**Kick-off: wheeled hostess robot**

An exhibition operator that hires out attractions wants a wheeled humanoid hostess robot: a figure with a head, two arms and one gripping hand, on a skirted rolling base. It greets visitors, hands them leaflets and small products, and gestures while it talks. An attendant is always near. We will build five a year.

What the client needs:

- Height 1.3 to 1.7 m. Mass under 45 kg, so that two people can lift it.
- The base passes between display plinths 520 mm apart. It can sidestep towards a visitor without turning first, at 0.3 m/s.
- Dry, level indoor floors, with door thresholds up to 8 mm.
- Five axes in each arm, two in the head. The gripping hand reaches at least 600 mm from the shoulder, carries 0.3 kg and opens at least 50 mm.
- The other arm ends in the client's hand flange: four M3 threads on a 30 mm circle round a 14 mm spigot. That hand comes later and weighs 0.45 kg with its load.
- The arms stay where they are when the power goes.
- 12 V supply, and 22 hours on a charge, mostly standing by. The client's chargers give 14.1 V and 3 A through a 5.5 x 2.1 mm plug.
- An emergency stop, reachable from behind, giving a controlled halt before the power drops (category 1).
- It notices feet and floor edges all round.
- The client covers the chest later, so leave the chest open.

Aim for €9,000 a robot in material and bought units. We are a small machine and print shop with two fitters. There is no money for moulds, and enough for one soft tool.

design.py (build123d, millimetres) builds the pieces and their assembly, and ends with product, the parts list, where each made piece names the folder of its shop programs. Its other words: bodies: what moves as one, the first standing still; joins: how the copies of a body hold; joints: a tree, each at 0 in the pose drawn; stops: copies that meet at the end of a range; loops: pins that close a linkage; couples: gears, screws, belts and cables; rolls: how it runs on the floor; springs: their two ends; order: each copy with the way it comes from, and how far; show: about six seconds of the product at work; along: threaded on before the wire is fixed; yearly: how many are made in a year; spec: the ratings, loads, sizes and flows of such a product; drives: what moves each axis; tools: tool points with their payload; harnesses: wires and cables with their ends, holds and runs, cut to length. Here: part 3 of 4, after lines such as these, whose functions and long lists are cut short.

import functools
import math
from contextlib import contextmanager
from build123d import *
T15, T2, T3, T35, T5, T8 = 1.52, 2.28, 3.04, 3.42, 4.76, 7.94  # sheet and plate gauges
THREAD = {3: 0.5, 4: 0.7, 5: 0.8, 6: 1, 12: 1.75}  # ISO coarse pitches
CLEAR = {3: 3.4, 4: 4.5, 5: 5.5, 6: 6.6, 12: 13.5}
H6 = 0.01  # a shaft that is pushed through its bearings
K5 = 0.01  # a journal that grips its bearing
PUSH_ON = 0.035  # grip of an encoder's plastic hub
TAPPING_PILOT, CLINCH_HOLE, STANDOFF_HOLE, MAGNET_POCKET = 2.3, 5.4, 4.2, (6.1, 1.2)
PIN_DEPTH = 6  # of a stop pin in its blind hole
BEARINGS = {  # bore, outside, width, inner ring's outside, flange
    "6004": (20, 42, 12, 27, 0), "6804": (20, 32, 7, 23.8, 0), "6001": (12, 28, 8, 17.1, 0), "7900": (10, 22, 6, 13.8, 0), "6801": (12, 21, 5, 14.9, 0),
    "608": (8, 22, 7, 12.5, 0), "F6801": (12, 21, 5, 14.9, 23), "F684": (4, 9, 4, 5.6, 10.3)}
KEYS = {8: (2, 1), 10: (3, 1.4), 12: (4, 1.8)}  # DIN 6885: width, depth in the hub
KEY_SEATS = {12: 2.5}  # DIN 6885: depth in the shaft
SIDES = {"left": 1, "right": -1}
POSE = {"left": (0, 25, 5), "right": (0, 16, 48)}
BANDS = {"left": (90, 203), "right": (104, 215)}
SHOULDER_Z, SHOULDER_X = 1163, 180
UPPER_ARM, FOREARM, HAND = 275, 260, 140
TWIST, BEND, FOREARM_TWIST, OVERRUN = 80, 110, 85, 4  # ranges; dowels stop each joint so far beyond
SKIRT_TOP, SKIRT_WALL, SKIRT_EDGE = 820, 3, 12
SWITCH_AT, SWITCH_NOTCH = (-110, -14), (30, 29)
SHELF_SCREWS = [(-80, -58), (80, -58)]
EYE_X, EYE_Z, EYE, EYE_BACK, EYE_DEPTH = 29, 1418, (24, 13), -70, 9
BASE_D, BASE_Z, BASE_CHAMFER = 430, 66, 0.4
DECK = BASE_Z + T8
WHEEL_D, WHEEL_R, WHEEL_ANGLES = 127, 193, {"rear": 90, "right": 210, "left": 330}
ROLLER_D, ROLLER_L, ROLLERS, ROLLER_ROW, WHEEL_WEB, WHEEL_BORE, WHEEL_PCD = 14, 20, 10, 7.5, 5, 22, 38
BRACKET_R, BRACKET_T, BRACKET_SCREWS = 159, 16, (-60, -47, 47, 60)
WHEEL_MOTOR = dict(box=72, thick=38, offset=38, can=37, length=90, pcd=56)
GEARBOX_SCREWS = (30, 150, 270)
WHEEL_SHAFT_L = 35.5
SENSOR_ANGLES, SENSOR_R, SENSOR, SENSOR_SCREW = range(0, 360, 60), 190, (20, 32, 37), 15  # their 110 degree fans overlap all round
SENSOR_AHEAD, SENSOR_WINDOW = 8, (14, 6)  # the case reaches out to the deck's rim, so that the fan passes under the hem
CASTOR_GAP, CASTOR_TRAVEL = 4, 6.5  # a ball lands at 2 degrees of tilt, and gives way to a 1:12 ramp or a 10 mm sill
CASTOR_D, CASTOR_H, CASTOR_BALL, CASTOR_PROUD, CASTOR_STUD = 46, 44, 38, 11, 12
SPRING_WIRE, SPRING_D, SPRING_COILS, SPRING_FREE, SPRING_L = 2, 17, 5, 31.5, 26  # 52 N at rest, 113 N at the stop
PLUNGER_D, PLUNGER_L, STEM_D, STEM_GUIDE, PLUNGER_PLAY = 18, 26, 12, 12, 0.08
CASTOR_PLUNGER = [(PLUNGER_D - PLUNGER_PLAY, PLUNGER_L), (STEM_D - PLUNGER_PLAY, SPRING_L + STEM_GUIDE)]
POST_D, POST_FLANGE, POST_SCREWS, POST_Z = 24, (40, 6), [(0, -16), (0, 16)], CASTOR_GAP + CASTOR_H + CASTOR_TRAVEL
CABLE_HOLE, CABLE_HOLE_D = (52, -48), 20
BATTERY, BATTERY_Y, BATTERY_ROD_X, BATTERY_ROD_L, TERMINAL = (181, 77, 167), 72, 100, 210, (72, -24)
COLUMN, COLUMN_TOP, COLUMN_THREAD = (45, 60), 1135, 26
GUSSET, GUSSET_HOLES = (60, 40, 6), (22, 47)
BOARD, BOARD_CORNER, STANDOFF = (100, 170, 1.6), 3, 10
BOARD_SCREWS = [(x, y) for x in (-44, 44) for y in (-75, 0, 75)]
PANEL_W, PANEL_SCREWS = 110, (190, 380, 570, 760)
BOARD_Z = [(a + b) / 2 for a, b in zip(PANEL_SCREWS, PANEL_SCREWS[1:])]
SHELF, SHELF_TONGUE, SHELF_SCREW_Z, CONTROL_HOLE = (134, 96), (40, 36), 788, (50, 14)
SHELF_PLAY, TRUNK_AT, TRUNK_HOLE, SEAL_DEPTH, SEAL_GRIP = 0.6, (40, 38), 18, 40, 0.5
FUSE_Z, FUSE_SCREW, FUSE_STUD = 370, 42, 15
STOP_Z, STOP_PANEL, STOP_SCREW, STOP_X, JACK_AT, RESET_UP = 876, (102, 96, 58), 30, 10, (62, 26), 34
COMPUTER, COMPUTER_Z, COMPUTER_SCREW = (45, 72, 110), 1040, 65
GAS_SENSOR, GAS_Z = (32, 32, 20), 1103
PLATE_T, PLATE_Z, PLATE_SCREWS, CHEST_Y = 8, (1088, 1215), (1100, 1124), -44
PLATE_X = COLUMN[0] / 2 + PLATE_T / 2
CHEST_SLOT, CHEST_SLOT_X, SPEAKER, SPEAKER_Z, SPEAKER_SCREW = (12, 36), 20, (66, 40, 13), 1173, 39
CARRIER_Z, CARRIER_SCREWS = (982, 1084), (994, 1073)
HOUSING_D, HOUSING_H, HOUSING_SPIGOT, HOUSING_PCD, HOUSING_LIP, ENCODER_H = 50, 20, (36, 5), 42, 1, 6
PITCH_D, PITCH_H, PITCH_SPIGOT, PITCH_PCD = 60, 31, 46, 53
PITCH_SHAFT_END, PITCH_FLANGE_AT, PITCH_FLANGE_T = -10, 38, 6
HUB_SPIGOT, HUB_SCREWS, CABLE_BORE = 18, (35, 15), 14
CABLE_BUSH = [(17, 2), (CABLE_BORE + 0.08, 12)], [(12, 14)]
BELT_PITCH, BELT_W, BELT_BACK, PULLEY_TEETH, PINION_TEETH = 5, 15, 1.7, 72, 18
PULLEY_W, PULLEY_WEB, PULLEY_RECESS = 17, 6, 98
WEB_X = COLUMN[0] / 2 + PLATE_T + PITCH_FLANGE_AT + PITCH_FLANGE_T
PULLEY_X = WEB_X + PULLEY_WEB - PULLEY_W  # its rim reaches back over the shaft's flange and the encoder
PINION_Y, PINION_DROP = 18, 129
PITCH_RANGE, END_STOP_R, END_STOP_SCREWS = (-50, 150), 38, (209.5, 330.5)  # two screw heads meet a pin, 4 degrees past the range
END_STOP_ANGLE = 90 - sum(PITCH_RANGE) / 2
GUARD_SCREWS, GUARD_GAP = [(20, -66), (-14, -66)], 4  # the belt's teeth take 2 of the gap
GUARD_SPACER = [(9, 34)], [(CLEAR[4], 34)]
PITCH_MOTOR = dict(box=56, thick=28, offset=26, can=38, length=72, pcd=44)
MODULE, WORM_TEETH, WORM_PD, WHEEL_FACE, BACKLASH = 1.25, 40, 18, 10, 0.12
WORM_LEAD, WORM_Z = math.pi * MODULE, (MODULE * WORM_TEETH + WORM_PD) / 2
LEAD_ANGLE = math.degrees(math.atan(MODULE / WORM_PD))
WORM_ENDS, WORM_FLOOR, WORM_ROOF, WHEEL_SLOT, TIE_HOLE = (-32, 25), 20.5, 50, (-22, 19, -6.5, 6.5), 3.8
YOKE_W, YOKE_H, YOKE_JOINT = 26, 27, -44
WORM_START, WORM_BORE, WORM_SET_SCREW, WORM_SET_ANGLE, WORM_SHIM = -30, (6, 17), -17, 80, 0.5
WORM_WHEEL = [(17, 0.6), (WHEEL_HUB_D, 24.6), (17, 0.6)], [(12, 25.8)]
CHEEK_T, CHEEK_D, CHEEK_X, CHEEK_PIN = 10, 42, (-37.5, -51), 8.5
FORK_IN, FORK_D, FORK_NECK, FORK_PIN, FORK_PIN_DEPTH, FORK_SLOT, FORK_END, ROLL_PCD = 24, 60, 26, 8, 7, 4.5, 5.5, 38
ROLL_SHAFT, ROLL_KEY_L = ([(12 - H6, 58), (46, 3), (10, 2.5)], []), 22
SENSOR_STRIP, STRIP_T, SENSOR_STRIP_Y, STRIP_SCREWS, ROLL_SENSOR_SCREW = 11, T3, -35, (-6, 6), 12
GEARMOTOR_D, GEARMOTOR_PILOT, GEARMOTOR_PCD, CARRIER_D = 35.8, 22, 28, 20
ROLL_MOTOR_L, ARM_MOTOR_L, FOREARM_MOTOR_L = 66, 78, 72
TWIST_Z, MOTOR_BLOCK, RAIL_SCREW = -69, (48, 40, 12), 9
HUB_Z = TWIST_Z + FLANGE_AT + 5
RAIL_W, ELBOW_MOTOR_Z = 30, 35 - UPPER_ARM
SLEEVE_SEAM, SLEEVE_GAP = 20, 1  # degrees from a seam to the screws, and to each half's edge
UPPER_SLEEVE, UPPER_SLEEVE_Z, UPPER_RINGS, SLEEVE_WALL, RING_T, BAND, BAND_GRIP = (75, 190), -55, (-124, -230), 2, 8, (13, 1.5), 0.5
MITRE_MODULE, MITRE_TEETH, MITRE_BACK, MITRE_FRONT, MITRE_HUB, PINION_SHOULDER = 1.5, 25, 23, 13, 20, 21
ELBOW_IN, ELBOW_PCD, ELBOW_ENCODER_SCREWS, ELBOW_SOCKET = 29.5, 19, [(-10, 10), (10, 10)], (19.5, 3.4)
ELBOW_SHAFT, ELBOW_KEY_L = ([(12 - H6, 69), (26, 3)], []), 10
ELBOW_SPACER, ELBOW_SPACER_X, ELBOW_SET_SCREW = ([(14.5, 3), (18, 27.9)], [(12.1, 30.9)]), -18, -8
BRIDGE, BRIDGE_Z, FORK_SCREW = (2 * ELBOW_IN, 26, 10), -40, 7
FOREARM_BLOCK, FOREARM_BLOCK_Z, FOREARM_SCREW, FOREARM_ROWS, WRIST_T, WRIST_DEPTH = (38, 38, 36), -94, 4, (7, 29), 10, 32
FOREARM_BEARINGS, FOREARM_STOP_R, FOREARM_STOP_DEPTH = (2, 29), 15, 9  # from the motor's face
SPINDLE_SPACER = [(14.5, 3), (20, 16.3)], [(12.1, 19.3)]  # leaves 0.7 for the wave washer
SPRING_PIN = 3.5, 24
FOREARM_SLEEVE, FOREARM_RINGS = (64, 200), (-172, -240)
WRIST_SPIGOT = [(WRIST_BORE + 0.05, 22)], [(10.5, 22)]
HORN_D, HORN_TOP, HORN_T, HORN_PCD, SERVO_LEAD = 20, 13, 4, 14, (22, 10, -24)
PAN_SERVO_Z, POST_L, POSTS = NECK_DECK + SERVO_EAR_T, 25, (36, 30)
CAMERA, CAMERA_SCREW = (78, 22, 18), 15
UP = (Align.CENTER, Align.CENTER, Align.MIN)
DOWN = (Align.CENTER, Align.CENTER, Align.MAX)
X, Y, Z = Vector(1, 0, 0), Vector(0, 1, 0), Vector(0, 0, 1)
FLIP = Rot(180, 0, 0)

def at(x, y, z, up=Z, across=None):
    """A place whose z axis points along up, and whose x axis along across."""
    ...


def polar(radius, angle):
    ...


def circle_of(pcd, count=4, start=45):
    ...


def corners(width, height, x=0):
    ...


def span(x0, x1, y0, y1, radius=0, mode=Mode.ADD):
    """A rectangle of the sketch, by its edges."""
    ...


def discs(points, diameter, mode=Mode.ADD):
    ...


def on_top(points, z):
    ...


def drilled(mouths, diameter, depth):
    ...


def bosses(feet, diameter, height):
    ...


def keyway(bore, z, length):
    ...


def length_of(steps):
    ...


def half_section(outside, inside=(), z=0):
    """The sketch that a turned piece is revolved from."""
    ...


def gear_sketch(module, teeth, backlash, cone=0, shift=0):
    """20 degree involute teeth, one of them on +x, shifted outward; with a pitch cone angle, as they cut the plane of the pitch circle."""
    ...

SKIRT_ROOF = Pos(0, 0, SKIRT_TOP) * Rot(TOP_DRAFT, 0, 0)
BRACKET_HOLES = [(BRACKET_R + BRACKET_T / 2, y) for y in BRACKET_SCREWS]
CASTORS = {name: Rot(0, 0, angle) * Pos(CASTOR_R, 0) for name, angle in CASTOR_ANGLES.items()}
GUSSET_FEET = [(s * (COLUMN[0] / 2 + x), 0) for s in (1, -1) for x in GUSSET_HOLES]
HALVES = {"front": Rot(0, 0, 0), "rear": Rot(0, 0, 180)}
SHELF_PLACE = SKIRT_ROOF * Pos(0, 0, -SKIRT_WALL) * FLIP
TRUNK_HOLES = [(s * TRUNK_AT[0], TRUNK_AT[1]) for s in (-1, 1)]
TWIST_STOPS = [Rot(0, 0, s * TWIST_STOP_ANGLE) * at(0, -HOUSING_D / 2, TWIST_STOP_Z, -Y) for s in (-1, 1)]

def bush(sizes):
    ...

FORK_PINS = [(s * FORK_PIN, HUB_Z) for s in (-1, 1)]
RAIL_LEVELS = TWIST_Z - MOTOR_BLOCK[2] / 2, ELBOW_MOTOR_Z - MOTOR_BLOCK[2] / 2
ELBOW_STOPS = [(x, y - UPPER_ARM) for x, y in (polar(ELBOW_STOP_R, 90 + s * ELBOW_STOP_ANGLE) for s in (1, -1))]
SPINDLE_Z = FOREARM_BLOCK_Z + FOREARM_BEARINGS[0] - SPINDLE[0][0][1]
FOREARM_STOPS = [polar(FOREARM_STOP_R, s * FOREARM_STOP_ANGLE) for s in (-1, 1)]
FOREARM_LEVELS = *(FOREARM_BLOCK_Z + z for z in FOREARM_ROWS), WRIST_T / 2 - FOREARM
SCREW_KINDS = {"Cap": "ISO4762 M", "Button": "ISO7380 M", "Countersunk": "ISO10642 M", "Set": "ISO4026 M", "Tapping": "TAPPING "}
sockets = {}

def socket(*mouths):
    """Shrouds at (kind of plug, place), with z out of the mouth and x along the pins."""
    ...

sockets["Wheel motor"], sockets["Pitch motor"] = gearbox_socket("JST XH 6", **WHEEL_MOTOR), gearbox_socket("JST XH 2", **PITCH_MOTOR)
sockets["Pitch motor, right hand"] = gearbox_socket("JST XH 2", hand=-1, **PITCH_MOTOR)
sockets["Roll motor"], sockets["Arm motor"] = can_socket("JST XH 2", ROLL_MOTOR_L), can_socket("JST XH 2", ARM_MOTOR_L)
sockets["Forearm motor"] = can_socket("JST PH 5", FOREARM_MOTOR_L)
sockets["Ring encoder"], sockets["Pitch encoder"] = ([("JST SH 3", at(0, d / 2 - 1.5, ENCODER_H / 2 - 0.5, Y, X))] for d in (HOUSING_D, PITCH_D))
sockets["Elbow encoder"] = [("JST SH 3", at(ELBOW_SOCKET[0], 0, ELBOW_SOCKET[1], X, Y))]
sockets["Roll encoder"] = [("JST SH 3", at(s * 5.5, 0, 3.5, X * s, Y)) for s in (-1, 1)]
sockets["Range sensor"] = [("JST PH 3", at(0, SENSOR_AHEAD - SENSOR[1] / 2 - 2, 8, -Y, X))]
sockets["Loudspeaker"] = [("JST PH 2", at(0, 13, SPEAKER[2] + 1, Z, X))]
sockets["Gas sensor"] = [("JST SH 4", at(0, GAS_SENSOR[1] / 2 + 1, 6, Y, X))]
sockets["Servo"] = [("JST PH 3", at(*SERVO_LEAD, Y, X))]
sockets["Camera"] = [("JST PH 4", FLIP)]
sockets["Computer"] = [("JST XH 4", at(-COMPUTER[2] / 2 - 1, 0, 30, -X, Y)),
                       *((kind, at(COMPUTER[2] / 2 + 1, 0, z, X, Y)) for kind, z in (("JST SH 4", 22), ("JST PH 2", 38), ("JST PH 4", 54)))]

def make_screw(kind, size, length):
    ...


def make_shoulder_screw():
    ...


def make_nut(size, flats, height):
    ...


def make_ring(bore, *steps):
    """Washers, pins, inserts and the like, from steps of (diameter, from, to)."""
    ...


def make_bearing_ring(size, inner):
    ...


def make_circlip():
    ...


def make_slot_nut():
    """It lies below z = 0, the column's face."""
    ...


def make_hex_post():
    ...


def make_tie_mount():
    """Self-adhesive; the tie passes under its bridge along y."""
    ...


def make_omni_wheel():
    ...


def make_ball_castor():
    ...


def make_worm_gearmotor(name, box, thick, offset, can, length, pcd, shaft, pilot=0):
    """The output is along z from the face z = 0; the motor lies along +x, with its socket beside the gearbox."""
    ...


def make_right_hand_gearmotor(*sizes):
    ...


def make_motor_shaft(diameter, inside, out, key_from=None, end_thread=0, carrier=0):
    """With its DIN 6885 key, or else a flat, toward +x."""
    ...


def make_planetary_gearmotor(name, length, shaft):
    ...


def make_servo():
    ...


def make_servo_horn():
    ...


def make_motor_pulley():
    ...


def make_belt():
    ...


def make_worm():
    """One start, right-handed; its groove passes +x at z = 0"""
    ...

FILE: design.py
def make_worm_wheel():
    """Throated: its teeth wrap round the worm, and touch it along a line"""
    tip, (outside, inside) = WORM_PD / 2 + MODULE, WORM_WHEEL
    sections = [Pos(0, 0, z) * Rot(0, 0, math.degrees(z * math.tan(math.radians(LEAD_ANGLE)) / (MODULE * WORM_TEETH / 2)))
                * gear_sketch(MODULE, WORM_TEETH, BACKLASH, shift=tip - math.sqrt(tip ** 2 - z ** 2)).face() for z in (-WHEEL_FACE / 2, 0, WHEEL_FACE / 2)]
    with BuildPart() as wheel:
        loft(sections)
        Cylinder(8, WHEEL_FACE + 1, mode=Mode.SUBTRACT)
        revolve(half_section(outside, inside, -length_of(inside) / 2), Axis.Z)
        keyway(12, -length_of(inside) / 2, length_of(inside))
    return wheel.part


def make_key(diameter, length):
    """Where it lies on a shaft along z."""
    width = KEYS[diameter][0]
    with BuildPart() as key:
        with BuildSketch():
            span(diameter / 2 - KEY_SEATS[diameter], diameter / 2 - KEY_SEATS[diameter] + width, H6 - width / 2, width / 2 - H6)
        extrude(amount=length / 2, both=True)
    return key.part


def make_mitre_gear(pinion):
    """The apex of its pitch cone is the origin; both are keyed. The pinion's hub is a journal with a shoulder."""
    pitch_r = MITRE_MODULE * MITRE_TEETH / 2
    back, end = pitch_r + MITRE_MODULE, PINION_SHOULDER + BEARINGS["6804"][2] if pinion else MITRE_BACK
    teeth = gear_sketch(MITRE_MODULE, MITRE_TEETH, 0.15, 45).face()
    with BuildPart() as gear:
        loft([Pos(0, 0, z) * teeth.scale(z / pitch_r) for z in (MITRE_FRONT, back)], ruled=True)
        Cone(2 * pitch_r, 0, 2 * pitch_r, align=UP, mode=Mode.INTERSECT)  # the back cone
        if pinion:
            revolve(half_section([(23, PINION_SHOULDER - back), (MITRE_HUB + K5, end - PINION_SHOULDER)], z=back), Axis.Z)
        else:
            bosses([Pos(0, 0, back)], MITRE_HUB, end - back - 0.6)
            bosses([Pos(0, 0, end - 1)], ELBOW_SPACER[0][0][0], 1)  # bears on the inner ring alone
        drilled([Pos(0, 0, end)], 8 if pinion else 12, end)
        keyway(8 if pinion else 12, 0, end)
    return gear.part


def make_ring_encoder(name, diameter, pcd):
    with BuildPart() as case:
        revolve(half_section([(diameter - 3, ENCODER_H)], [(29, ENCODER_H)]), Axis.Z)
        drilled([FLIP], pcd - 16, 0.5)  # bears on the outer ring alone
        bosses(on_top(circle_of(pcd), 0), 8, 2)
        drilled(on_top(circle_of(pcd), ENCODER_H), 8.4, ENCODER_H - 2)
        drilled(on_top(circle_of(pcd), 2), CLEAR[4], 2)
        socket(*sockets[name])
    return case.part


def make_elbow_encoder():
    mouth, height = ELBOW_SOCKET
    with BuildPart() as case:
        revolve(half_section([(RAIL_W - 3, ENCODER_H)], [(18.6, ENCODER_H)]), Axis.Z)
        bosses(on_top(ELBOW_ENCODER_SCREWS, 0), 6.5, ENCODER_H)
        with Locations(at(mouth - 3, 0, height, X, Y)):
            Box(5, 4, 5, align=DOWN)
        drilled([FLIP], 23.4, 1.2)
        drilled(on_top(ELBOW_ENCODER_SCREWS, ENCODER_H), CLEAR[3], ENCODER_H)
        socket(*sockets["Elbow encoder"])
    return case.part


def make_roll_sensor():
    with BuildPart() as sensor:
        with BuildSketch():
            RectangleRounded(10, 32, 2)
            discs([(0, s * ROLL_SENSOR_SCREW) for s in (-1, 1)], CLEAR[3], Mode.SUBTRACT)
        extrude(amount=3)
        Box(9, 14, 6, align=UP)
        socket(*sockets["Roll encoder"])
    return sensor.part


def boxed_unit(size, screw, thread, ear=2, ahead=0):
    """A case on z = 0 with an ear at each end of x, its middle so far ahead of them."""
    with BuildSketch(Plane((0, ahead, 0))) as outline:
        RectangleRounded(*size[:2], 3)
    extrude(outline.sketch, amount=size[2])
    with BuildSketch() as ears:
        SlotCenterToCenter(2 * screw, 3 * thread)
        discs([(-screw, 0), (screw, 0)], CLEAR[thread], Mode.SUBTRACT)
    extrude(ears.sketch, amount=ear)


def make_range_sensor():
    """Each zone is ranged by itself: the upper rows find feet, the three lowest watch the floor 70 to 310 ahead for a drop."""
    with BuildPart() as sensor:
        boxed_unit(SENSOR, SENSOR_SCREW, 3, ahead=SENSOR_AHEAD)
        with Locations(at(0, SENSOR_AHEAD + SENSOR[1] / 2, SENSOR[2] - 5, Y, X)):
            Box(*SENSOR_WINDOW, 0.5, align=DOWN, mode=Mode.SUBTRACT)
        socket(*sockets["Range sensor"])
    return sensor.part


def make_speaker():
    with BuildPart() as speaker:
        boxed_unit(SPEAKER, SPEAKER_SCREW, 3)
        with GridLocations(32, 0, 2, 1):
            Cone(14, 5, 4, align=UP, mode=Mode.SUBTRACT)
        socket(*sockets["Loudspeaker"])
    return speaker.part


def make_computer():
    width, depth, height = COMPUTER
    with BuildPart() as computer:
        boxed_unit((height, width, depth), COMPUTER_SCREW, 6)
        with Locations((0, 0, depth)), GridLocations(0, 6, 1, 6):
            Box(height, 3, 6, align=DOWN, mode=Mode.SUBTRACT)
        socket(*sockets["Computer"])
    return computer.part


def make_gas_sensor():
    with BuildPart() as sensor:
        with BuildSketch():
            RectangleRounded(*GAS_SENSOR[:2], 2)
        extrude(amount=GAS_SENSOR[2])
        drilled([Pos(0, 0, GAS_SENSOR[2])], 11.5, GAS_SENSOR[2] - 3)
        drilled([Pos(0, 0, 3)], CLEAR[6], 3)
        with Locations((0, 0, GAS_SENSOR[2])), GridLocations(22, 6, 2, 4):
            Box(5, 2, 2, align=DOWN, mode=Mode.SUBTRACT)
        socket(*sockets["Gas sensor"])
    return sensor.part


def make_camera():
    with BuildPart() as camera:
        Box(*CAMERA, align=UP)
        bosses(on_top([(-EYE_X, 0), (EYE_X, 0)], CAMERA[2]), 12, 15)
        bosses(on_top([(-EYE_X, 0), (EYE_X, 0)], CAMERA[2]), 7, 25)
        drilled([Pos(s * CAMERA_SCREW, 0) * FLIP for s in (-1, 1)], 3, 8)
        socket(*sockets["Camera"])
    return camera.part


def make_fuse_holder():
    with BuildPart() as holder:
        boxed_unit((56, 22, 14), FUSE_SCREW, 6, 3)
        Box(14, 12, 20, align=UP)
        drilled(on_top([(s * FUSE_STUD, 0) for s in (-1, 1)], 14), 5, 10)
    return holder.part


def make_battery():
    with BuildPart() as battery:
        with BuildSketch():
            RectangleRounded(*BATTERY[:2], 5)
        extrude(amount=BATTERY[2])
        bosses(on_top([(s * TERMINAL[0], TERMINAL[1]) for s in (-1, 1)], BATTERY[2]), 13, 2)
        drilled(on_top([(s * TERMINAL[0], TERMINAL[1]) for s in (-1, 1)], BATTERY[2] + 2), 5, 10)
    return battery.part


def make_rocker_switch():
    with BuildPart() as switch:
        Box(19, 12.7, 11, align=DOWN)
        Box(7.8, 4.8, 17.1, align=DOWN)
        Box(21, 15, 2, align=UP)
        with BuildSketch(Plane.XZ):
            Polygon((-8.3, 2), (8.3, 2), (8.3, 5.1), (-8.3, 3.1), align=None)
        extrude(amount=5, both=True)
    return switch.part


def make_charging_socket():
    with BuildPart() as socket:
        add(make_ring(0, (6.5, -13, -8), (8, -8, 0), (10, 0, 2)))
        drilled([Pos(0, 0, 2)], 5.7, 11)
        bosses([Pos(0, 0, -9)], 2, 10)
    return socket.part


def make_stop_button():
    with BuildPart() as button:
        revolve(half_section([(20, 18), (22, 12), (29, 6), (18, 6), (40, 11)], z=-30), Axis.Z)
    return button.part


def make_reset_button():
    with BuildPart() as button:
        revolve(half_section([(10, 8), (12, 10), (15, 2), (9, 1.5)], z=-18), Axis.Z)
    return button.part


# ======== Pieces: what each is made of or bought as, and the function that gives its shape

pieces, shapes = {}, {}
ALU, SHEET_ALU, HARD_ALU, STEEL = "aluminium 6061-T6", "aluminium 5052-H32", "aluminium 7075-T6", "steel C45"
WHITE, BLACK, FROSTED = "#f2f2f4 paint", "black plastic", "#c9cacc translucent plastic"
LOCKED, PATCHED = ", thread lock", ", nylon locking patch"  # liquid would crack ABS and polycarbonate


def made(material, finish, *names):
    for name in names:
        folder = name.lower().replace(" ", "_")
        pieces[name], shapes[name] = {"folder": folder, "material": material, "finish": finish}, globals()["make_" + folder]


def bought(name, what, shape, *sizes, **more):
    pieces[name], shapes[name] = {"bought": what, **more}, functools.partial(shape, *sizes)


def threads(size, mouths, depth, male=False):
    return [{"male": male, "d": size, "pitch": THREAD.get(size, 1), "from": m.position, "to": (m * Pos(0, 0, -depth)).position} for m in mouths]


made(ALU, "dark grey paint", "Base plate")
made("aluminium 6063-T6", "aluminium", "Column", "Column gusset")
made(ALU, "aluminium", "Wheel bracket", "Battery bar", "Motor carrier", "Shoulder plate", "Chest plate", "Chest bar", "Neck plate", "Bearing housing",
     "Bearing spacer", "Pitch pulley", "Worm cap", "Yoke cheek", "Shoulder fork plate", "Motor block", "Arm rail", "Elbow fork plate", "Elbow bridge",
     "Spindle spacer", "Forearm block", "Forearm rail", "Wrist block", "Wrist spigot", "Pan bearing plate", "Pinion housing", "Forearm spacer",
     "Pitch housing", "Pitch spacer", "Guard spacer")
made(ALU, "black anodised aluminium", "Yoke neck", "Worm housing", "Drive sector", "Driven sector", "Gripper link")
made(HARD_ALU, "aluminium", "Wheel hub", "Pitch shaft", "Twist hub")
made(SHEET_ALU, "aluminium", "Battery tray", "Front panel", "Rear panel", "Front shelf", "Rear shelf", "Stop panel", "Head frame")
made("stainless steel 304", "stainless steel", "Sensor bracket", "Twist stop", "Roll shaft")
made(STEEL, "steel", "Elbow shaft", "Forearm spindle", "Neck spindle", "Castor plunger")
made("spring steel", "steel", "Castor spring")
made("acetal (POM)", BLACK, "Cable bush")
made("brass C360", "brass", "Elbow spacer", "Roll spacer", "Castor post")
made("ABS", WHITE, "Skirt front", "Skirt rear")
made("PA12", WHITE, "Face mask", "Rear head shell", "Neck cover")
made("PA12", "white plastic", "Skirt lug", "Neck yoke", "Upper sleeve ring", "Forearm sleeve ring")
made("PA12", BLACK, "Eye", "Gripper palm", "Finger", "Wheel cover", "Battery bar", "Belt guard")
made("PETG", "clear", "Elbow gear case")
made("PC", FROSTED, "Upper sleeve", "Forearm sleeve")
made("rubber EPDM", "black rubber", "Skirt seam strip", "Head seam strip", "Neck seam strip", "Sleeve band", "Finger pad", "Column seal")
made("FR4", "green plastic", "Driver board", "Power board")

for size in BEARINGS:
    bore, outside, width, _, flange = BEARINGS[size]
    special = {"F": f"flanged ball bearing {size}ZZ", "7": f"angular contact ball bearing {size}A5, 25 degrees,"}.get(size[0])
    for ring in ("outer", "inner"):
        bought(f"Bearing {size} {ring} ring", f"{special} {bore} x {outside} x {width}" if special else f"BEARING {size}",
               make_bearing_ring, size, ring == "inner", **({"finish": "steel", "material": "steel"} if special else {}))

METAL, PLASTIC = dict(finish="zinc steel", material="steel"), dict(finish=BLACK, material="ABS")
what = "DC motor 12 V 30 W with worm gearbox 50:1 and Hall encoder, 60 rpm, 3 N m"
bought("Wheel motor", what, make_worm_gearmotor, "Wheel motor", *WHEEL_MOTOR.values(), 12, 28, grams=1100, **METAL)
bought("Wheel motor shaft", what, make_motor_shaft, 12, 34, WHEEL_SHAFT_L, 8, 5, grams=65, threads=threads(5, [Pos(0, 0, WHEEL_SHAFT_L)], 14), **METAL)
HANDS = {"left": "", "right": ", right hand"}
for side, shape in zip(HANDS, (make_worm_gearmotor, make_right_hand_gearmotor)):
    what = f"DC motor 12 V 30 W with self-locking worm gearbox 100:1, {side}-hand output, 30 rpm, 3.5 N m"
    bought("Pitch motor" + HANDS[side], what, shape, "Pitch motor", *PITCH_MOTOR.values(), 10, 20, grams=520, finish="blackened steel", material="steel")
    bought("Pitch motor shaft" + HANDS[side], what, make_motor_shaft, 10, 26, 30, 6, grams=35, **METAL)
for name, what, length, grams, shaft in (
        ("Roll motor", "DC motor 12 V 30 W with planetary gearbox 36 mm 27:1, 300 rpm, 0.7 N m", ROLL_MOTOR_L, 285, (6, 12, 18, None)),
        ("Arm motor", "DC motor 12 V 12 W with planetary gearbox 36 mm 300:1, 10 rpm, 4.5 N m", ARM_MOTOR_L, 350, (8, 12, 25, 6)),
        ("Forearm motor", "DC motor 12 V 6 W with planetary gearbox 36 mm 200:1 and absolute encoder, 15 rpm, 1.5 N m", FOREARM_MOTOR_L, 250, (8, 12, 20, 6))):
    bought(name, what, make_planetary_gearmotor, name, length, shaft[0], grams=grams, threads=threads(3, on_top(circle_of(GEARMOTOR_PCD), 0), 8), **METAL)
    bought(name + " shaft", what, make_motor_shaft, *shaft, 0, CARRIER_D, grams=16, **METAL)
what = "metal-gear serial bus servo 12 V, 2.4 N m stall at 1.2 A, 40 x 20 x 37, with potentiometer, current control, feedback and thermal cut-out"
bought("Servo", what, make_servo, grams=58, **PLASTIC)
bought("Servo horn", what, make_servo_horn, grams=4, threads=threads(3, on_top(circle_of(HORN_PCD), HORN_TOP), HORN_T), finish="aluminium", material="aluminium")
for name, diameter, pcd, grams in (("Ring encoder", HOUSING_D, HOUSING_PCD, 16), ("Pitch encoder", PITCH_D, PITCH_PCD, 26)):
    what = f"through-shaft absolute magnetic encoder 5 V PWM, push-on rotor for a shaft of 20, aluminium case with holes on {pcd}"
    bought(name, what, make_ring_encoder, name, diameter, pcd, grams=grams, finish="aluminium", material="aluminium")
    bought(name + " rotor", what, bush, ([(23.5, 0.6), (28, 6.4)], [(20 - PUSH_ON, 7)]), grams=10, finish=BLACK, material="acetal (POM)")
what = "through-shaft absolute magnetic encoder 5 V PWM, push-on rotor for a shaft of 12, potted in an aluminium case"
bought("Elbow encoder", what, make_elbow_encoder, grams=7, finish="black anodised aluminium", material="aluminium")
bought("Elbow encoder rotor", what, make_ring, 12 - PUSH_ON, (14.5, 1, 1.6), (18, 1.6, ENCODER_H), grams=3, finish=BLACK, material="acetal (POM)")
bought("Roll encoder", "on-axis absolute magnetic encoder 5 V, potted, 32 x 10", make_roll_sensor, grams=4, finish="#8c7a3c plastic", material="PA6")
bought("Encoder magnet", "encoder magnet, NdFeB, 6 x 3, diametrically magnetised", make_ring, 0, (6, 0, 3), finish="nickel", material="steel")
bought("Omni wheel", "double omni wheel 127 mm, aluminium hub, 20 free rubber rollers, 30 kg", make_omni_wheel, grams=450, finish="aluminium", material="aluminium")
bought("Ball castor", "ball transfer unit, 38 mm polyamide ball, M12 stud, 40 kg", make_ball_castor, grams=170,
       threads=threads(12, [Pos(0, 0, CASTOR_STUD)], CASTOR_STUD, True), finish="blackened steel", material="steel")
bought("Motor pulley", "timing pulley HTD 5M, 18 teeth, bore 10 with keyway", make_motor_pulley, finish="aluminium", material="aluminium",
       threads=threads(4, [at(-10, 0, PULLEY_W + 4.5, -X)], 5))
bought("Pitch belt", "timing belt HTD 500-5M-15", make_belt, finish="black rubber", material="rubber", grams=30)
what = "matched worm gear set 40:1, module 1.25, centres 34, 14 N m in synthetic worm gear grease: "
bought("Worm", what + "hardened and ground worm, ends finished to order", make_worm,
       threads=threads(4, [Rot(0, 0, WORM_SET_ANGLE) * at(6.75, 0, WORM_SET_SCREW, X)], 3.75), finish="steel", material="steel")

bought("Worm wheel", what + "throated CuSn12 wheel, bore 12 with keyway", make_worm_wheel, finish="bronze", material="phosphor bronze")
bought("Worm shim", "shim ring DIN 988 16 x 22, picked from 0.3 to 0.7 to leave under 0.05 of end play", make_ring, 16, (21.8, 0, WORM_SHIM), finish="steel", material="steel")
for name, diameter, length in (("Roll key", 12, ROLL_KEY_L), ("Elbow key", 12, ELBOW_KEY_L)):
    bought(name, f"parallel key DIN 6885 B {KEYS[diameter][0]} x {KEYS[diameter][0]} x {length}", make_key, diameter, length, finish="steel", material="steel")
what = f"mitre gear, case-hardened steel, module {MITRE_MODULE}, {MITRE_TEETH} teeth, 7 N m in grease, "
bought("Mitre pinion", what + "bore 8 with keyway, hub ground to 20 k5", make_mitre_gear, True, finish="blackened steel", material="steel")
bought("Mitre gear", what + "bore 12 with keyway, hub faced to length", make_mitre_gear, False, finish="blackened steel", material="steel")
bought("Battery", "gel lead battery 12 V 22 Ah, 181 x 77 x 167", make_battery, grams=6400,
       threads=threads(5, on_top([(s * TERMINAL[0], TERMINAL[1]) for s in (-1, 1)], BATTERY[2] + 2), 10), **PLASTIC)
bought("Fuse holder", "bolt-down fuse holder with 20 A fuse", make_fuse_holder, grams=35, threads=threads(5, on_top([(s * FUSE_STUD, 0) for s in (-1, 1)], 14), 10), **PLASTIC)
bought("Computer", "fanless computer 12 V 6 W with RS-485, USB, I2C and audio amplifier", make_computer, grams=380, finish="black anodised aluminium", material="aluminium")
bought("Camera", "twin-lens USB camera with microphone 5 V 1 W", make_camera, grams=35, threads=threads(3, [Pos(s * CAMERA_SCREW, 0) * FLIP for s in (-1, 1)], 8), **PLASTIC)
bought("Loudspeaker", "enclosed loudspeaker 4 ohm 3 W", make_speaker, grams=45, **PLASTIC)
bought("Gas sensor", "odour sensor 5 V I2C in a vented case", make_gas_sensor, grams=18, **PLASTIC)
bought("Range sensor", "infrared time-of-flight range and drop sensor 5 V, 0.02 to 2 m, 16 x 8 zones over 110 x 50 degrees, one-wire serial",
       make_range_sensor, grams=15, **PLASTIC)
bought("Main switch", "SWITCH rocker", make_rocker_switch)
what = "latching emergency stop button 22 mm, 1 NC, 5 A"
bought("Stop button", what, make_stop_button, grams=35, finish="#c0281e plastic", material="PC", threads=threads(22, [Pos()], 12, True))
bought("Stop button nut", "panel nut M22x1", make_nut, 22, 26, 4, threads=threads(22, [Pos(0, 0, 4)], 4), **METAL)
bought("Reset button", "momentary push button 12 mm, 1 NO, 2 A", make_reset_button, grams=8, finish="#2456a8 plastic", material="PC",
       threads=[{**thread, "pitch": 1} for thread in threads(12, [Pos()], 10, True)])
bought("Reset button nut", "panel nut M12x1", make_nut, 12, 14, 3, threads=[{**thread, "pitch": 1} for thread in threads(12, [Pos(0, 0, 3)], 3)], **METAL)
bought("Charging socket", "JACK 5.5x2.1", make_charging_socket)
bought("Socket nut", "ISO4035 M8x1", make_nut, 8, 13, 4)
bought("Slot nut", "T-slot nut M6 with spring ball, slot 10", make_slot_nut, threads=threads(6, [Pos(0, 0, -0.6)], 8.9), **METAL)
bought("Hex post", "hexagon spacer M4 x 25, male and female", make_hex_post, threads=threads(4, [Pos()], 6, True) + threads(4, [Pos(0, 0, POST_L)], 9), **METAL)
bought("Circlip", "circlip DIN 471 20 x 1.2", make_circlip, flexible=True, finish="blackened steel", material="spring steel")
bought("Battery rod", f"ROD M6x{BATTERY_ROD_L}", make_ring, 0, (6, -BATTERY_ROD_L, 0))
bought("Nut M6", "ISO4032 M6", make_nut, 6, 10, 5.2)
bought("Lock nut M6", "ISO7040 M6", make_nut, 6, 10, 7)
bought("Wheel washer", "washer DIN 440 M5, 18 x 2", make_ring, 5.5, (18, 0, 2), **METAL)
bought("Standoff", f"STANDOFF M3x{STANDOFF}", make_ring, 3, (STANDOFF_HOLE, 0, STANDOFF))
bought("Clinch nut", "CLINCH M4", make_ring, 4, (CLINCH_HOLE, -0.9, 0), (7.9, 0, 2))
bought("Insert M3", "INSERT M3x4", make_ring, 3, (4, -4, 0))
bought("Insert M4", "INSERT M4x8", make_ring, 4, (5, -8, 0))
bought("Shoulder screw" + LOCKED, "shoulder screw 4 x 4 (+0.1 to +0.25), M3, hexagon socket", make_shoulder_screw,
       threads=threads(3, [Pos()], 4, True), finish="blackened steel", material="steel")
bought("Grommet", "rubber grommet, bore 14, for a hole of 20", make_ring, 14, (21.6, -2, 0), (CABLE_HOLE_D, 0, T8), (24, T8, T8 + 2), finish="black rubber", material="rubber")
bought("Shelf grommet", "rubber grommet, bore 10, for a hole of 14", make_ring, 10, (15.6, -2, 0), (CONTROL_HOLE[1], 0, T2), (18, T2, T2 + 2),
       finish="black rubber", material="rubber")
bought("Trunk grommet", "rubber grommet, bore 13, for a hole of 18", make_ring, 13, (19.6, -2, 0), (TRUNK_HOLE, 0, T2), (22, T2, T2 + 2),
       finish="black rubber", material="rubber")
bought("Wave washer", "DIN137 M12", make_ring, 13, (24, 0, 0.5))
bought("Spring pin", "coiled spring pin ISO 8750 {} x {}".format(*SPRING_PIN), make_ring, 2.2, (SPRING_PIN[0], 0, SPRING_PIN[1]), finish="blackened steel", material="spring steel")
bought("Tie mount", "self-adhesive cable tie mount 12 x 12", make_tie_mount, finish="white plastic", material="PA6")
for diameter, length in ((4, 10), (4, 14), (4, 16), (4, 24)):
    bought(f"Pin {diameter}x{length}", f"hardened dowel pin ISO 8734 {diameter} m6 x {length}", make_ring, 0, (diameter, 0, length), finish="steel", material="steel")
for diameter, length in ((5, 40), (12, 50)):
    bought(f"Pin {diameter}x{length}", f"ISO2338 {diameter}x{length}", make_ring, 0, (diameter, 0, length))


# ======== Assembly: each call gives a copy its place, its body and its step in the order

places, bodies, joins, order = {}, {"chassis": []}, [], []
joints, stops, springs, couples, loops, drives, tools = [], [], [], [], [], [], []
benches = [order]


def along(frame, way=Z):
    """A direction of the frame, as the product sees it."""
    return (frame * Pos(way)).position - frame.position


def copy_of(piece, body, place):
    places.setdefault(piece, []).append(place)
    name = f"{piece}-{len(places[piece])}"
    bodies.setdefault(body, []).append(name)
    return name


def step(names, *moves):
    """Puts copies in; moves lead from their place outward."""
    way = {"from": moves[0].normalized(), "travel": round(moves[0].length)} if len(moves) == 1 else {"path": moves}
    benches[-1].append({"put": names, **(way if benches[-1] else {})})


def fit(piece, body, where, travel=40, way=Z, join=None):
    """Fits a copy at each place, coming from way in its own axes; join is (copy, kind)."""
    where = where if isinstance(where, list) else [where]
    names, batches = [copy_of(piece, body, place) for place in where], {}
    for name, place in zip(names, where):
        batches.setdefault(tuple(round(v, 6) for v in along(place, way)), []).append(name)
        joins.extend([[name, *join]] if join else [])
    for direction, batch in batches.items():
        step(batch, Vector(direction) * travel)
    return names[0]


def fit_unit(fixed, moving, travel=40):
    """The two parts of a bought unit, each as (piece, body, place), in one step along the moving part's axis."""
    names = [copy_of(*fixed), copy_of(*moving)]
    step(names, along(moving[2]) * travel)
    return names


def bearing(size, seat, outer_body, inner_body, place, travel=40, journal=None):
    """Pressed into the seat and onto the journal that are given; a ring with none slides into place."""
    rings = fit_unit((f"Bearing {size} outer ring", outer_body, place), (f"Bearing {size} inner ring", inner_body, place), travel)
    joins.extend([ring, mate, "press"] for ring, mate in zip(rings, (seat, journal)) if mate)
    return rings


def screw_piece(kind, size, length, lock=LOCKED):
    name = f"{kind} screw M{size}x{length}{lock}" if size in THREAD else f"{kind} screw {size}x{length}"
    bought(name, f"{SCREW_KINDS[kind]}{size}x{length}", make_screw, kind, size, length)
    return name


def screws(kind, size, length, body, where, travel=0, lock=LOCKED):
    return fit(screw_piece(kind, size, length, lock), body, where, travel or length + 10)


def spread(frame, points, z=0, turn=Pos()):
    return [frame * Pos(x, y, z) * turn for x, y in points]


@contextmanager
def aside(name, *moves):
    """What is fitted inside is built on the bench first, and then goes in as one."""
    benches.append([])
    yield
    group, first = {"group": name, "steps": benches.pop()}, not benches[-1]
    step(["@" + name], *moves)
    benches[-1].insert(0 if first else -1, group)


def hinge(name, on, moves, frame, axis=Z, limits=None, drawn=0):
    joints.append({"name": name, "type": "hinge", "on": on, "moves": moves, "at": frame.position, "axis": along(frame, axis),
                   **({"range": [limit - drawn for limit in limits]} if limits else {})})


def drive(joint, by, rated, peak, speed):
    """No axis has a friction brake. With the power off, worms hold the shoulders; relays short the motors of wheels, twists and elbows, which then can only creep."""
    drives.append({"joint": joint, "by": by, "rated": rated, "peak": peak, "speed": speed})


mounts = {}


def mount(name, on, body, place):
    """A tie mount for a bundle that runs along its x."""
    mounts[name] = fit("Tie mount", body, place, 50, join=(on, "glue"))


def on_column(face, z, out=0):
    """On a face of the column, with y up."""
    return at(face.X * (COLUMN[0] / 2 + out), face.Y * (COLUMN[1] / 2 + out), z, face, Z.cross(face))


# ---- Base
def wheel_frame(side):
    return Rot(0, 0, WHEEL_ANGLES[side]) * at(BRACKET_R, 0, WHEEL_D / 2, X, Y)


def build_wheel_drive(side):
    frame, body, middle = wheel_frame(side), f"{side} wheel", WHEEL_R - BRACKET_R
    with aside(f"{side} wheel drive", Z * 150):
        bracket = fit("Wheel bracket", "chassis", frame)
        for z in (2, 9):
            bearing("6804", bracket, "chassis", body, frame * Pos(0, 0, z))
        fit("Wheel hub", body, frame * Pos(0, 0, 2))
        motor = fit_unit(("Wheel motor", "chassis", frame), ("Wheel motor shaft", body, frame), -60)
        screws("Cap", 5, 50, "chassis", spread(frame, [polar(WHEEL_MOTOR["pcd"] / 2, a) for a in GEARBOX_SCREWS], -WHEEL_MOTOR["thick"], FLIP))
        fit("Omni wheel", body, frame * Pos(0, 0, middle))
        screws("Cap", 4, 10, body, spread(frame, circle_of(WHEEL_PCD), middle + WHEEL_WEB / 2))
        fit("Wheel washer", body, frame * Pos(0, 0, WHEEL_SHAFT_L))
        screws("Cap", 5, 12, body, frame * Pos(0, 0, WHEEL_SHAFT_L + 2))
    screws("Cap", 6, 20, "chassis", spread(Rot(0, 0, WHEEL_ANGLES[side]), BRACKET_HOLES, BASE_Z, FLIP))
    hinge(body, "chassis", body, frame)
    drive(body, motor, 3, 4.2, 360)


def build_castor(name):
    axis, body = CASTORS[name], f"{name} castor"
    foot = axis * Pos(0, 0, CASTOR_GAP + CASTOR_H)
    seat, top = foot * Pos(0, 0, PLUNGER_L), foot * Pos(0, 0, length_of(CASTOR_PLUNGER))
    post = fit("Castor post", "chassis", axis * Pos(0, 0, POST_Z), -60)
    screws("Cap", 4, 12, "chassis", spread(axis, POST_SCREWS, BASE_Z - POST_FLANGE[1], FLIP))
    with aside(body, Z * -70):
        fit("Castor plunger", body, foot)
        castor = fit("Ball castor", body, foot, -20)
        spring = fit("Castor spring", body, seat, 50)
    washer = fit("Wheel washer", body, top)
    screws("Cap", 5, 12, body, top * Pos(0, 0, 2))
    joints.append({"name": body, "type": "slide", "on": "chassis", "moves": body, "at": seat.position, "axis": Z, "range": [0, CASTOR_TRAVEL]})
    stops.extend({"joint": body, "at": end, "between": [piece, post]} for end, piece in ((0, washer), (CASTOR_TRAVEL, castor)))
    springs.append({"copy": spring, "from": [body, seat.position], "to": ["chassis", seat.position + Z * SPRING_L]})


RANGE_SENSORS = [Rot(0, 0, angle) * at(SENSOR_R, 0, BASE_Z, -Z, Y) for angle in SENSOR_ANGLES]


def build_base():
    plate = fit("Base plate", "chassis", Pos(0, 0, BASE_Z))
    fit("Grommet", "chassis", Pos(*CABLE_HOLE, BASE_Z), 20, join=(plate, "snap"))
    fit("Range sensor", "chassis", RANGE_SENSORS, 20)
    screws("Button", 3, 8, "chassis", [sensor * Pos(s * SENSOR_SCREW, 0, 2) for sensor in RANGE_SENSORS for s in (-1, 1)], 45, PATCHED)
    for side in WHEEL_ANGLES:
        build_wheel_drive(side)
    for name in CASTORS:
        build_castor(name)


# ---- Column
DRIVER_BOARDS = [on_column(-Y, z, STANDOFF) * Rot(0, 0, turn) for z, turn in zip(BOARD_Z, (0, 0, 180))]  # base, left arm, right arm
POWER_BOARD = on_column(Y, BOARD_Z[-1], STANDOFF)
STOP_PLACE = at(-COLUMN[0] / 2 - T3, 0, STOP_Z, X, -Z)
STOP_BUTTON = at(STOP_X, STOP_PANEL[0] - 14 + 2 * T3, STOP_Z, Y)
RESET_BUTTON = Pos(0, 0, RESET_UP) * STOP_BUTTON
CHARGING_SOCKET = STOP_PLACE * Pos(-JACK_AT[1], JACK_AT[0]) * FLIP
MAIN_SWITCH = SKIRT_ROOF * Pos(*SWITCH_AT, -SKIRT_WALL)
UPRIGHT = Rot(0, 0, 90)


def both(middle, offset):
    return middle - offset, middle + offset


def build_column():
    fit("Column", "chassis", Pos(0, 0, DECK), 80)
    screws("Cap", 12, 30, "chassis", Pos(0, 0, BASE_Z) * FLIP)
    at_sides = (DECK + GUSSET_HOLES[1], *CARRIER_SCREWS, *PLATE_SCREWS)
    slots = [(X, at_sides), (-X, (*at_sides, *both(STOP_Z, STOP_SCREW))), (-Y, (*PANEL_SCREWS, SHELF_SCREW_Z, GAS_Z)),
             (Y, (*both(FUSE_Z, FUSE_SCREW), *PANEL_SCREWS[-2:], SHELF_SCREW_Z, *both(COMPUTER_Z, COMPUTER_SCREW)))]
    fit("Slot nut", "chassis", [on_column(face, z) for face, heights in slots for z in heights], COLUMN_TOP - DECK, Y)
    fit("Column gusset", "chassis", [turn * Pos(COLUMN[0] / 2, 0, DECK) for turn in HALVES.values()], 120, Vector(0.3, 0, 1))
    screws("Cap", 6, 12, "chassis", on_top(GUSSET_FEET, DECK + GUSSET[2]))
    screws("Cap", 6, 16, "chassis", [on_column(face, at_sides[0], GUSSET[2]) for face in (X, -X)])
    for name, face, board, frames, heights in (("Front panel", -Y, "Driver board", DRIVER_BOARDS, PANEL_SCREWS),
                                               ("Rear panel", Y, "Power board", [POWER_BOARD], PANEL_SCREWS[-2:])):
        with aside(name.lower(), face * 60):
            panel = fit(name, "chassis", on_column(face, 0))
            fit("Standoff", "chassis", [p for frame in frames for p in spread(frame, BOARD_SCREWS, -STANDOFF)], -20, join=(panel, "press"))
            fit(board, "chassis", frames)
            screws("Button", 3, 6, "chassis", [p for frame in frames for p in spread(frame, BOARD_SCREWS, BOARD[2])], lock=PATCHED)
        screws("Button", 6, 12, "chassis", [on_column(face, z, T2) for z in heights], lock=PATCHED)
    for half, turn in HALVES.items():
        with aside(f"{half} shelf", along(turn, -Y) * 80):
            shelf = fit(f"{half.title()} shelf", "chassis", turn * SHELF_PLACE)
            fit("Clinch nut", "chassis", spread(turn * SKIRT_ROOF, SHELF_SCREWS, -SKIRT_WALL - T2, FLIP), 10, join=(shelf, "press"))
            if half == "front":
                fit("Main switch", "chassis", MAIN_SWITCH, join=(shelf, "snap"))
            else:
                fit("Shelf grommet", "chassis", turn * SHELF_PLACE * Pos(0, CONTROL_HOLE[0]), 60, join=(shelf, "snap"))
                fit("Trunk grommet", "chassis", spread(turn * SHELF_PLACE, TRUNK_HOLES), 60, join=(shelf, "snap"))
                fit("Column seal", "chassis", turn * SHELF_PLACE * FLIP, join=(shelf, "glue"))
        screws("Button", 6, 12, "chassis", turn * on_column(-Y, SHELF_SCREW_Z, T2), lock=PATCHED)
    fit("Fuse holder", "chassis", on_column(Y, FUSE_Z) * UPRIGHT)
    screws("Button", 6, 12, "chassis", [on_column(Y, z, 3) for z in both(FUSE_Z, FUSE_SCREW)], lock=PATCHED)
    with aside("stop panel", X * -90):
        fit("Stop panel", "chassis", STOP_PLACE)
        fit("Charging socket", "chassis", CHARGING_SOCKET)
        fit("Socket nut", "chassis", CHARGING_SOCKET * FLIP * Pos(0, 0, T3), 70)
        fit("Reset button", "chassis", RESET_BUTTON)
        fit("Reset button nut", "chassis", RESET_BUTTON * FLIP * Pos(0, 0, T3), 110)
        fit("Stop button", "chassis", STOP_BUTTON)
        fit("Stop button nut", "chassis", STOP_BUTTON * FLIP * Pos(0, 0, T3), 110)
    screws("Button", 6, 12, "chassis", [on_column(-X, z, T3) for z in both(STOP_Z, STOP_SCREW)], lock=PATCHED)
    fit("Computer", "chassis", on_column(Y, COMPUTER_Z) * UPRIGHT)
    screws("Button", 6, 12, "chassis", [on_column(Y, z, 2) for z in both(COMPUTER_Z, COMPUTER_SCREW)], 90, PATCHED)
    fit("Gas sensor", "chassis", on_column(-Y, GAS_Z))
    screws("Button", 6, 12, "chassis", on_column(-Y, GAS_Z, 3), 40, PATCHED)


# ---- Arms
def arm_frames(side):
    """At the shoulder: pitched; pitched with x outward; pitched and rolled. At the elbow: bent."""
    s, (pitch, roll, bend) = SIDES[side], POSE[side]
    shoulder = Pos(s * SHOULDER_X, 0, SHOULDER_Z) * Rot(-pitch, 0, 0)
    upper = shoulder * Rot(0, -s * roll, 0)
    return shoulder, shoulder * Rot(0, 0, 90 - 90 * s), upper, upper * Pos(0, 0, -UPPER_ARM) * Rot(-bend, 0, 0)


def build_pitch_cartridge(frame, moving, turn):
    """Into the housing: a bearing against its lip, the spacer, a bearing flush with its mouth, and the encoder that shuts them in."""
    first, width, mouth = HOUSING_LIP - PLATE_T, BEARINGS["6004"][2], frame * Pos(0, 0, PITCH_H)
    housing = fit("Pitch housing", "chassis", frame)
    bearing("6004", housing, "chassis", moving, frame * Pos(0, 0, first), 50)
    fit("Pitch spacer", "chassis", frame * Pos(0, 0, first + width))
    bearing("6004", housing, "chassis", moving, mouth * Pos(0, 0, -width))
    _, rotor = fit_unit(("Pitch encoder", "chassis", mouth * Rot(0, 0, turn)), ("Pitch encoder rotor", moving, mouth))
    return rotor


def build_twist_cartridge(side, frame, plates):
    """Housing and hub each get their bearing on the press, and then slide together by hand, so that no force passes through the balls."""
    fork, body = f"{side} fork", f"{side} upper arm"
    first, width, mouth = HOUSING_LIP - HOUSING_SPIGOT[1], BEARINGS["6804"][2], frame * Pos(0, 0, HOUSING_H)
    housing = fit("Bearing housing", body, frame)
    fit("Pin 4x14", body, [frame * stop * Pos(0, 0, -PIN_DEPTH) for stop in TWIST_STOPS], 20, join=(housing, "press"))
    bearing("6804", housing, body, fork, frame * Pos(0, 0, first), 50)
    fit("Bearing spacer", body, frame * Pos(0, 0, first + width))
    with aside(f"{side} twist hub", along(frame) * 40):  # it stands on its flange
        hub = fit("Twist hub", fork, frame)
        fit("Pin 4x14", fork, [p for plate in plates for p in spread(plate, FORK_PINS, -FORK_PIN_DEPTH)], 20, join=(hub, "press"))
        _, rotor = fit_unit(("Ring encoder", body, mouth), ("Ring encoder rotor", fork, mouth), -40)
        joins.append([rotor, hub, "press"])
        bearing("6804", None, body, fork, mouth * Pos(0, 0, -width), -40, journal=hub)
    fit("Circlip", fork, frame * Pos(0, 0, first - 1.2), -10, join=(hub, "snap"))


def build_shoulder(side):
    s, roll = SIDES[side], POSE[side][1]
    shoulder, yoke, _, _ = arm_frames(side)
    body, pinion, worm = f"{side} yoke", f"{side} motor pulley", f"{side} worm"
    output = at(s * (COLUMN[0] / 2 + T8 + PITCH_MOTOR["thick"]), PINION_Y, SHOULDER_Z - PINION_DROP, X * s, -Z)
    with aside(f"{side} pitch drive", X * s * 80):
        fit("Motor carrier", "chassis", at(s * (COLUMN[0] + T8) / 2 - T8 / 2, 0, 0, X, Y))
        pitch_motor = fit_unit(("Pitch motor" + HANDS[side], "chassis", output), ("Pitch motor shaft" + HANDS[side], pinion, output))
        screws("Cap", 5, 35, "chassis", spread(output, [polar(PITCH_MOTOR["pcd"] / 2, s * a) for a in GEARBOX_SCREWS]))
    screws("Cap", 6, 16, "chassis", [on_column(X * s, z, T8) for z in CARRIER_SCREWS])
    small = at(s * PULLEY_X, PINION_Y, SHOULDER_Z - PINION_DROP, X * s, -Z)
    small_pulley = fit("Motor pulley", pinion, small)
    screws("Set", 4, 5, pinion, small * at(-10 + H6, 0, PULLEY_W + 4.5, -X))

    cartridge = on_column(X * s, SHOULDER_Z, PLATE_T)
    with aside(f"{side} pitch bearing", X * s * 80):
        plate = fit("Shoulder plate", "chassis", at(s * PLATE_X - PLATE_T / 2, 0, SHOULDER_Z, X, Y))
        fit("Pin 12x50", "chassis", Pos(0, *polar(END_STOP_R, END_STOP_ANGLE)) * on_column(X * s, SHOULDER_Z), join=(plate, "press"))
        rotor = build_pitch_cartridge(cartridge, body, -90 * s)
        screws("Cap", 4, 40, "chassis", spread(cartridge, circle_of(PITCH_PCD), PITCH_H + 2))
    screws("Cap", 6, 16, "chassis", [on_column(X * s, z, PLATE_T) for z in PLATE_SCREWS])

    profile, line = yoke * at(0, YOKE_W / 2, 0, -Y, X), yoke * at(0, 0, WORM_Z, X, -Z)
    turned, hub = line * Rot(0, 0, WORM_TEETH * roll), yoke * at(WEB_X - SHOULDER_X, 0, 0, X, Y)
    motor_face, cap_face = WORM_ENDS
    hinge(f"{side} shoulder pitch", "chassis", body, shoulder, -X, PITCH_RANGE, POSE[side][0])
    hinge(pinion, "chassis", pinion, small, Z * -s)
    hinge(worm, body, worm, line)
    with aside(body, X * s * 80):  # yoke and arm are finished, wired and tried on the bench; their two plugs pass through the pitch bearings
        housing = fit("Worm housing", body, profile)
        bearing("7900", housing, body, worm, line * Pos(0, 0, WORM_START), -40)  # face to face with the other
        with aside(worm, along(line) * 70):  # the bare worm stands on the anvil to get its bearing, by whose outer ring it is then pressed in
            thread = fit("Worm", worm, turned)
            bearing("7900", housing, body, worm, line * Pos(0, 0, cap_face - WORM_SHIM - 6), journal=thread)
        coupling = turned * Rot(0, 0, WORM_SET_ANGLE)
        roll_motor = fit_unit(("Roll motor", body, line * Pos(0, 0, motor_face) * UPRIGHT), ("Roll motor shaft", worm, coupling * Pos(0, 0, motor_face)), -40)
        fit("Worm shim", body, line * Pos(0, 0, cap_face - WORM_SHIM))
        fit("Worm cap", body, line * Pos(0, 0, cap_face))
        screws("Cap", 3, 65, body, spread(line, circle_of(GEARMOTOR_PCD), cap_face + T2))
        screws("Set", 4, 4, worm, coupling * at(6.5, 0, WORM_SET_SCREW, X), 50)  # through the wheel's slot, once the end play is set
        cheeks = [yoke * at(0, k * (YOKE_W / 2 + CHEEK_T), 0, Y * -k, X) for k in (1, -1)]
        for k, cheek in enumerate(cheeks):
            with aside(f"{side} cheek {k + 1}", along(cheek) * -40):
                bearing("6001", fit("Yoke cheek", body, cheek), body, f"{side} fork", cheek * Pos(0, 0, 2))
            if k == 0:
                neck = fit("Yoke neck", body, yoke * Pos(0, 0, -YOKE_H / 2), -50, Y)
        for x, block in zip(CHEEK_X, (housing, neck)):
            fit("Pin 5x40", body, [yoke * at(x, -20, z, Y) for z in both(0, CHEEK_PIN)], 50, join=(block, "press"))
        screws("Countersunk", 4, 20, body, [cheek * Pos(x, 0) * FLIP for cheek in cheeks for x in CHEEK_X])
        big_pulley = fit("Pitch pulley", body, hub * Pos(0, 0, PULLEY_WEB) * Rot(0, 180, 0))
        shaft = fit("Pitch shaft", body, hub * Pos(0, 0, -PITCH_FLANGE_AT - PITCH_FLANGE_T), -40, join=(rotor, "press"))
        screws("Countersunk", 5, 20, body, spread(hub, corners(*HUB_SCREWS), -PITCH_FLANGE_T, FLIP), 75)
        screws("Cap", 5, 6, body, spread(hub, [polar(END_STOP_R, a) for a in END_STOP_SCREWS], 0, FLIP))
        fit("Cable bush", body, cartridge * Pos(0, 0, PITCH_SHAFT_END - CABLE_BUSH[0][0][1]), -20, join=(shaft, "press"))
        build_arm(side)
    clip = copy_of("Circlip", body, cartridge * Pos(0, 0, HOUSING_LIP - PLATE_T - 1.2))
    step([clip], X * s * -12, Z * 80)
    joins.append([clip, shaft, "snap"])
    belt = copy_of("Pitch belt", "chassis", at(s * (PULLEY_X + PULLEY_W / 2), 0, SHOULDER_Z, X, (0, PINION_Y, -PINION_DROP)))
    order.append({"put": [belt], "in_place": "wound"})  # endless: it is slipped over the yoke with the motor raised
    fit("Guard spacer", "chassis", [Pos(0, *p) * cartridge for p in GUARD_SCREWS], 60)
    fit("Belt guard", "chassis", at(s * (PULLEY_X + PULLEY_W / 2) - BELT_W / 2, 0, SHOULDER_Z, X, Y), 40, Z * s)
    screws("Cap", 4, 55, "chassis", [Pos(0, *p) * cartridge * Pos(0, 0, GUARD_SPACER[0][0][1] + BELT_W) for p in GUARD_SCREWS])

    couples.append({"follows": pinion, "drive": f"{side} shoulder pitch", "between": [small_pulley, big_pulley], "belt": belt})
    drive(f"{side} shoulder pitch", pitch_motor, 13, 18, 45)
    drive(f"{side} shoulder roll", roll_motor, 12, 17, 45)


def build_arm_motor(face, body, output_body, turn=0):
    fit("Motor block", body, face)
    motor = fit_unit(("Arm motor", body, face), ("Arm motor shaft", output_body, face * Rot(0, 0, turn)), -40)
    screws("Button", 3, 10, body, spread(face, circle_of(GEARMOTOR_PCD), 4))
    return motor


def rail_frames(frame, inside):
    return [frame * at(k * inside, 0, 0, X * k, Y * k) for k in (1, -1)]


def sleeve_rings(name, frame, body, rings):
    for z in rings:
        fit(name, body, frame * Pos(0, 0, z - RING_T / 2), -200)


def sleeve_screws(frame, body, diameter, rings):
    screws("Button", 3, 14, body, [rail * Pos(0, z) for rail in rail_frames(frame, diameter / 2) for z in rings], lock=PATCHED)


def close_upper_arm(side):
    upper, body = arm_frames(side)[2], f"{side} upper arm"
    halves = [fit("Upper sleeve", body, upper * Rot(0, 0, turn - SLEEVE_SEAM), 60, Y) for turn in (0, 180)]
    sleeve_screws(upper, body, UPPER_SLEEVE[0], UPPER_RINGS)
    for drop in BANDS[side]:
        band = copy_of("Sleeve band", body, upper * Pos(0, 0, -drop))
        benches[-1].append({"put": [band], "in_place": "opened"})
        joins.extend([band, half, "press"] for half in halves)


def build_upper_arm(side):
    _, _, upper, elbow = arm_frames(side)
    fork, body, pinion, bent = f"{side} fork", f"{side} upper arm", f"{side} elbow pinion", f"{side} elbow fork"
    cartridge, top, low = upper * Pos(0, 0, TWIST_Z), upper * Pos(0, 0, TWIST_Z - MOTOR_BLOCK[2]), upper * Pos(0, 0, ELBOW_MOTOR_Z) * Rot(0, 180, 0)
    plates = [upper * at(0, k * FORK_IN, 0, Y * k, X * -k) for k in (-1, 1)]
    twist_motor = build_arm_motor(top, body, fork)
    with aside(f"{side} twist bearing", along(upper) * 40):
        build_twist_cartridge(side, cartridge, plates)
    screws("Cap", 4, 30, body, spread(cartridge, circle_of(HOUSING_PCD), HOUSING_H + 2), 50)
    mesh, axis = POSE[side][2] - 90 + 180 / MITRE_TEETH, upper * Pos(0, 0, -UPPER_ARM)
    rails, side_plates = rail_frames(upper, MOTOR_BLOCK[0] / 2), []
    for k, rail in enumerate(rails):
        with aside(f"{side} arm rail {k + 1}", along(rail) * 40):
            side_plates.append(fit("Arm rail", body, rail))
            bearing("F6801", side_plates[k], body, bent, rail * Pos(0, -UPPER_ARM, -1), -20)
            if k:
                encoder = rail * Pos(0, -UPPER_ARM) * Rot(0, 180, 0)
                fit_unit(("Elbow encoder", body, encoder), ("Elbow encoder rotor", bent, encoder))
                screws("Button", 3, 10, body, spread(encoder, ELBOW_ENCODER_SCREWS, ENCODER_H))
        if not k:
            with aside(f"{side} elbow drive", along(upper, -X) * 60):
                elbow_motor = build_arm_motor(low, body, pinion, 180 - mesh)
                with aside(pinion, along(upper) * -40):
                    seat = axis * Pos(0, 0, PINION_SHOULDER)
                    housing = fit("Pinion housing", body, seat, join=(f"Motor block-{len(places['Motor block'])}", "glue"))  # retaining compound
                    _, inner_ring = bearing("6804", housing, body, pinion, seat, -20)
                    driver = fit("Mitre pinion", pinion, axis * Rot(0, 0, mesh), -30, join=(inner_ring, "press"))
        screws("Countersunk", 4, 12, body, spread(rail, [(x, z) for x in both(0, RAIL_SCREW) for z in RAIL_LEVELS], T5))
    fit("Shoulder fork plate", fork, plates)
    fit("Twist stop", fork, plates[0] * Pos(0, 0, T5), 20)
    screws("Button", 5, 16, fork, [plate * Pos(0, HUB_Z, z) for plate, z in zip(plates, (T5 + T3, T5))])
    sleeve_rings("Upper sleeve ring", upper, body, UPPER_RINGS)
    for rail, side_plate, stop in zip(rails, side_plates, ELBOW_STOPS):
        fit("Pin 4x10", body, rail * Pos(*stop), 20, join=(side_plate, "press"))
    hinge(f"{side} arm twist", fork, body, cartridge, Z, (-TWIST, TWIST))
    hinge(pinion, body, pinion, axis)
    hinge(f"{side} elbow", body, bent, elbow, -X, (0, BEND), POSE[side][2])
    drive(f"{side} arm twist", twist_motor, 4.5, 7, 60)
    drive(f"{side} elbow", elbow_motor, 4, 6.5, 60)
    return driver


def build_forearm(side):
    elbow, bent, body = arm_frames(side)[3], f"{side} elbow fork", f"{side} forearm"
    face, top = elbow * Pos(0, 0, FOREARM_BLOCK_Z), elbow * Pos(0, 0, FOREARM_BLOCK_Z + FOREARM_BLOCK[2])
    block = fit("Forearm block", body, top * FLIP)
    fit("Pin 4x16", body, spread(top, FOREARM_STOPS, -FOREARM_STOP_DEPTH), 20, join=(block, "press"))
    near, far = FOREARM_BEARINGS
    bearing("6801", block, body, bent, face * Pos(0, 0, far), -50)
    fit("Forearm spacer", bent, face * Pos(0, 0, near + 5), -50)
    bearing("6801", block, body, bent, face * Pos(0, 0, near), -30)
    fit("Forearm spindle", bent, elbow * Pos(0, 0, SPINDLE_Z), -80)
    motor = fit_unit(("Forearm motor", body, face), ("Forearm motor shaft", bent, face), -40)
    screws("Cap", 3, 40, body, spread(top, circle_of(GEARMOTOR_PCD)), 50)
    for k, rail in enumerate(rail_frames(elbow, FOREARM_BLOCK[0] / 2)):
        fit("Forearm rail", body, rail)
        if not k:
            with aside(f"{side} wrist", along(elbow) * -30):
                wrist = fit("Wrist block", body, elbow * Pos(0, 0, -FOREARM))
                fit("Wrist spigot", body, elbow * Pos(0, 0, WRIST_T - FOREARM - length_of(WRIST_SPIGOT[0])), join=(wrist, "press"))
        screws("Countersunk", 3, 8, body, spread(rail, [(x, z) for x in both(0, FOREARM_SCREW) for z in FOREARM_LEVELS], T3))
    sleeve_rings("Forearm sleeve ring", elbow, body, FOREARM_RINGS)
    fit("Forearm sleeve", body, elbow, -260)
    sleeve_screws(elbow, body, FOREARM_SLEEVE[0], FOREARM_RINGS)
    fit("Spindle spacer", bent, face * Pos(0, 0, far + 5))
    fit("Wave washer", bent, face * Pos(0, 0, far + 5 + length_of(SPINDLE_SPACER[0])))
    with aside(f"{side} elbow bridge", along(elbow) * 40):
        bridge, middle = fit("Elbow bridge", bent, elbow * Pos(0, 0, BRIDGE_Z)), BRIDGE_Z + BRIDGE[2] / 2
        fit("Pin 4x24", bent, elbow * Pos(FOREARM_STOP_R, 0, BRIDGE_Z + BRIDGE[2] - 24), 30, join=(bridge, "press"))  # flush with the bridge's top
    fit("Spring pin", bent, elbow * at(0, -SPRING_PIN[1] / 2, middle, Y), join=(bridge, "press"))
    plates = rail_frames(elbow, ELBOW_IN)
    fit("Elbow fork plate", bent, plates)
    screws("Countersunk", 4, 12, bent, [plate * Pos(x, middle, T5) for plate in plates for x in both(0, FORK_SCREW)])
    hinge(f"{side} forearm twist", bent, body, face, Z, (-FOREARM_TWIST, FOREARM_TWIST))
    drive(f"{side} forearm twist", motor, 1.5, 2.5, 90)
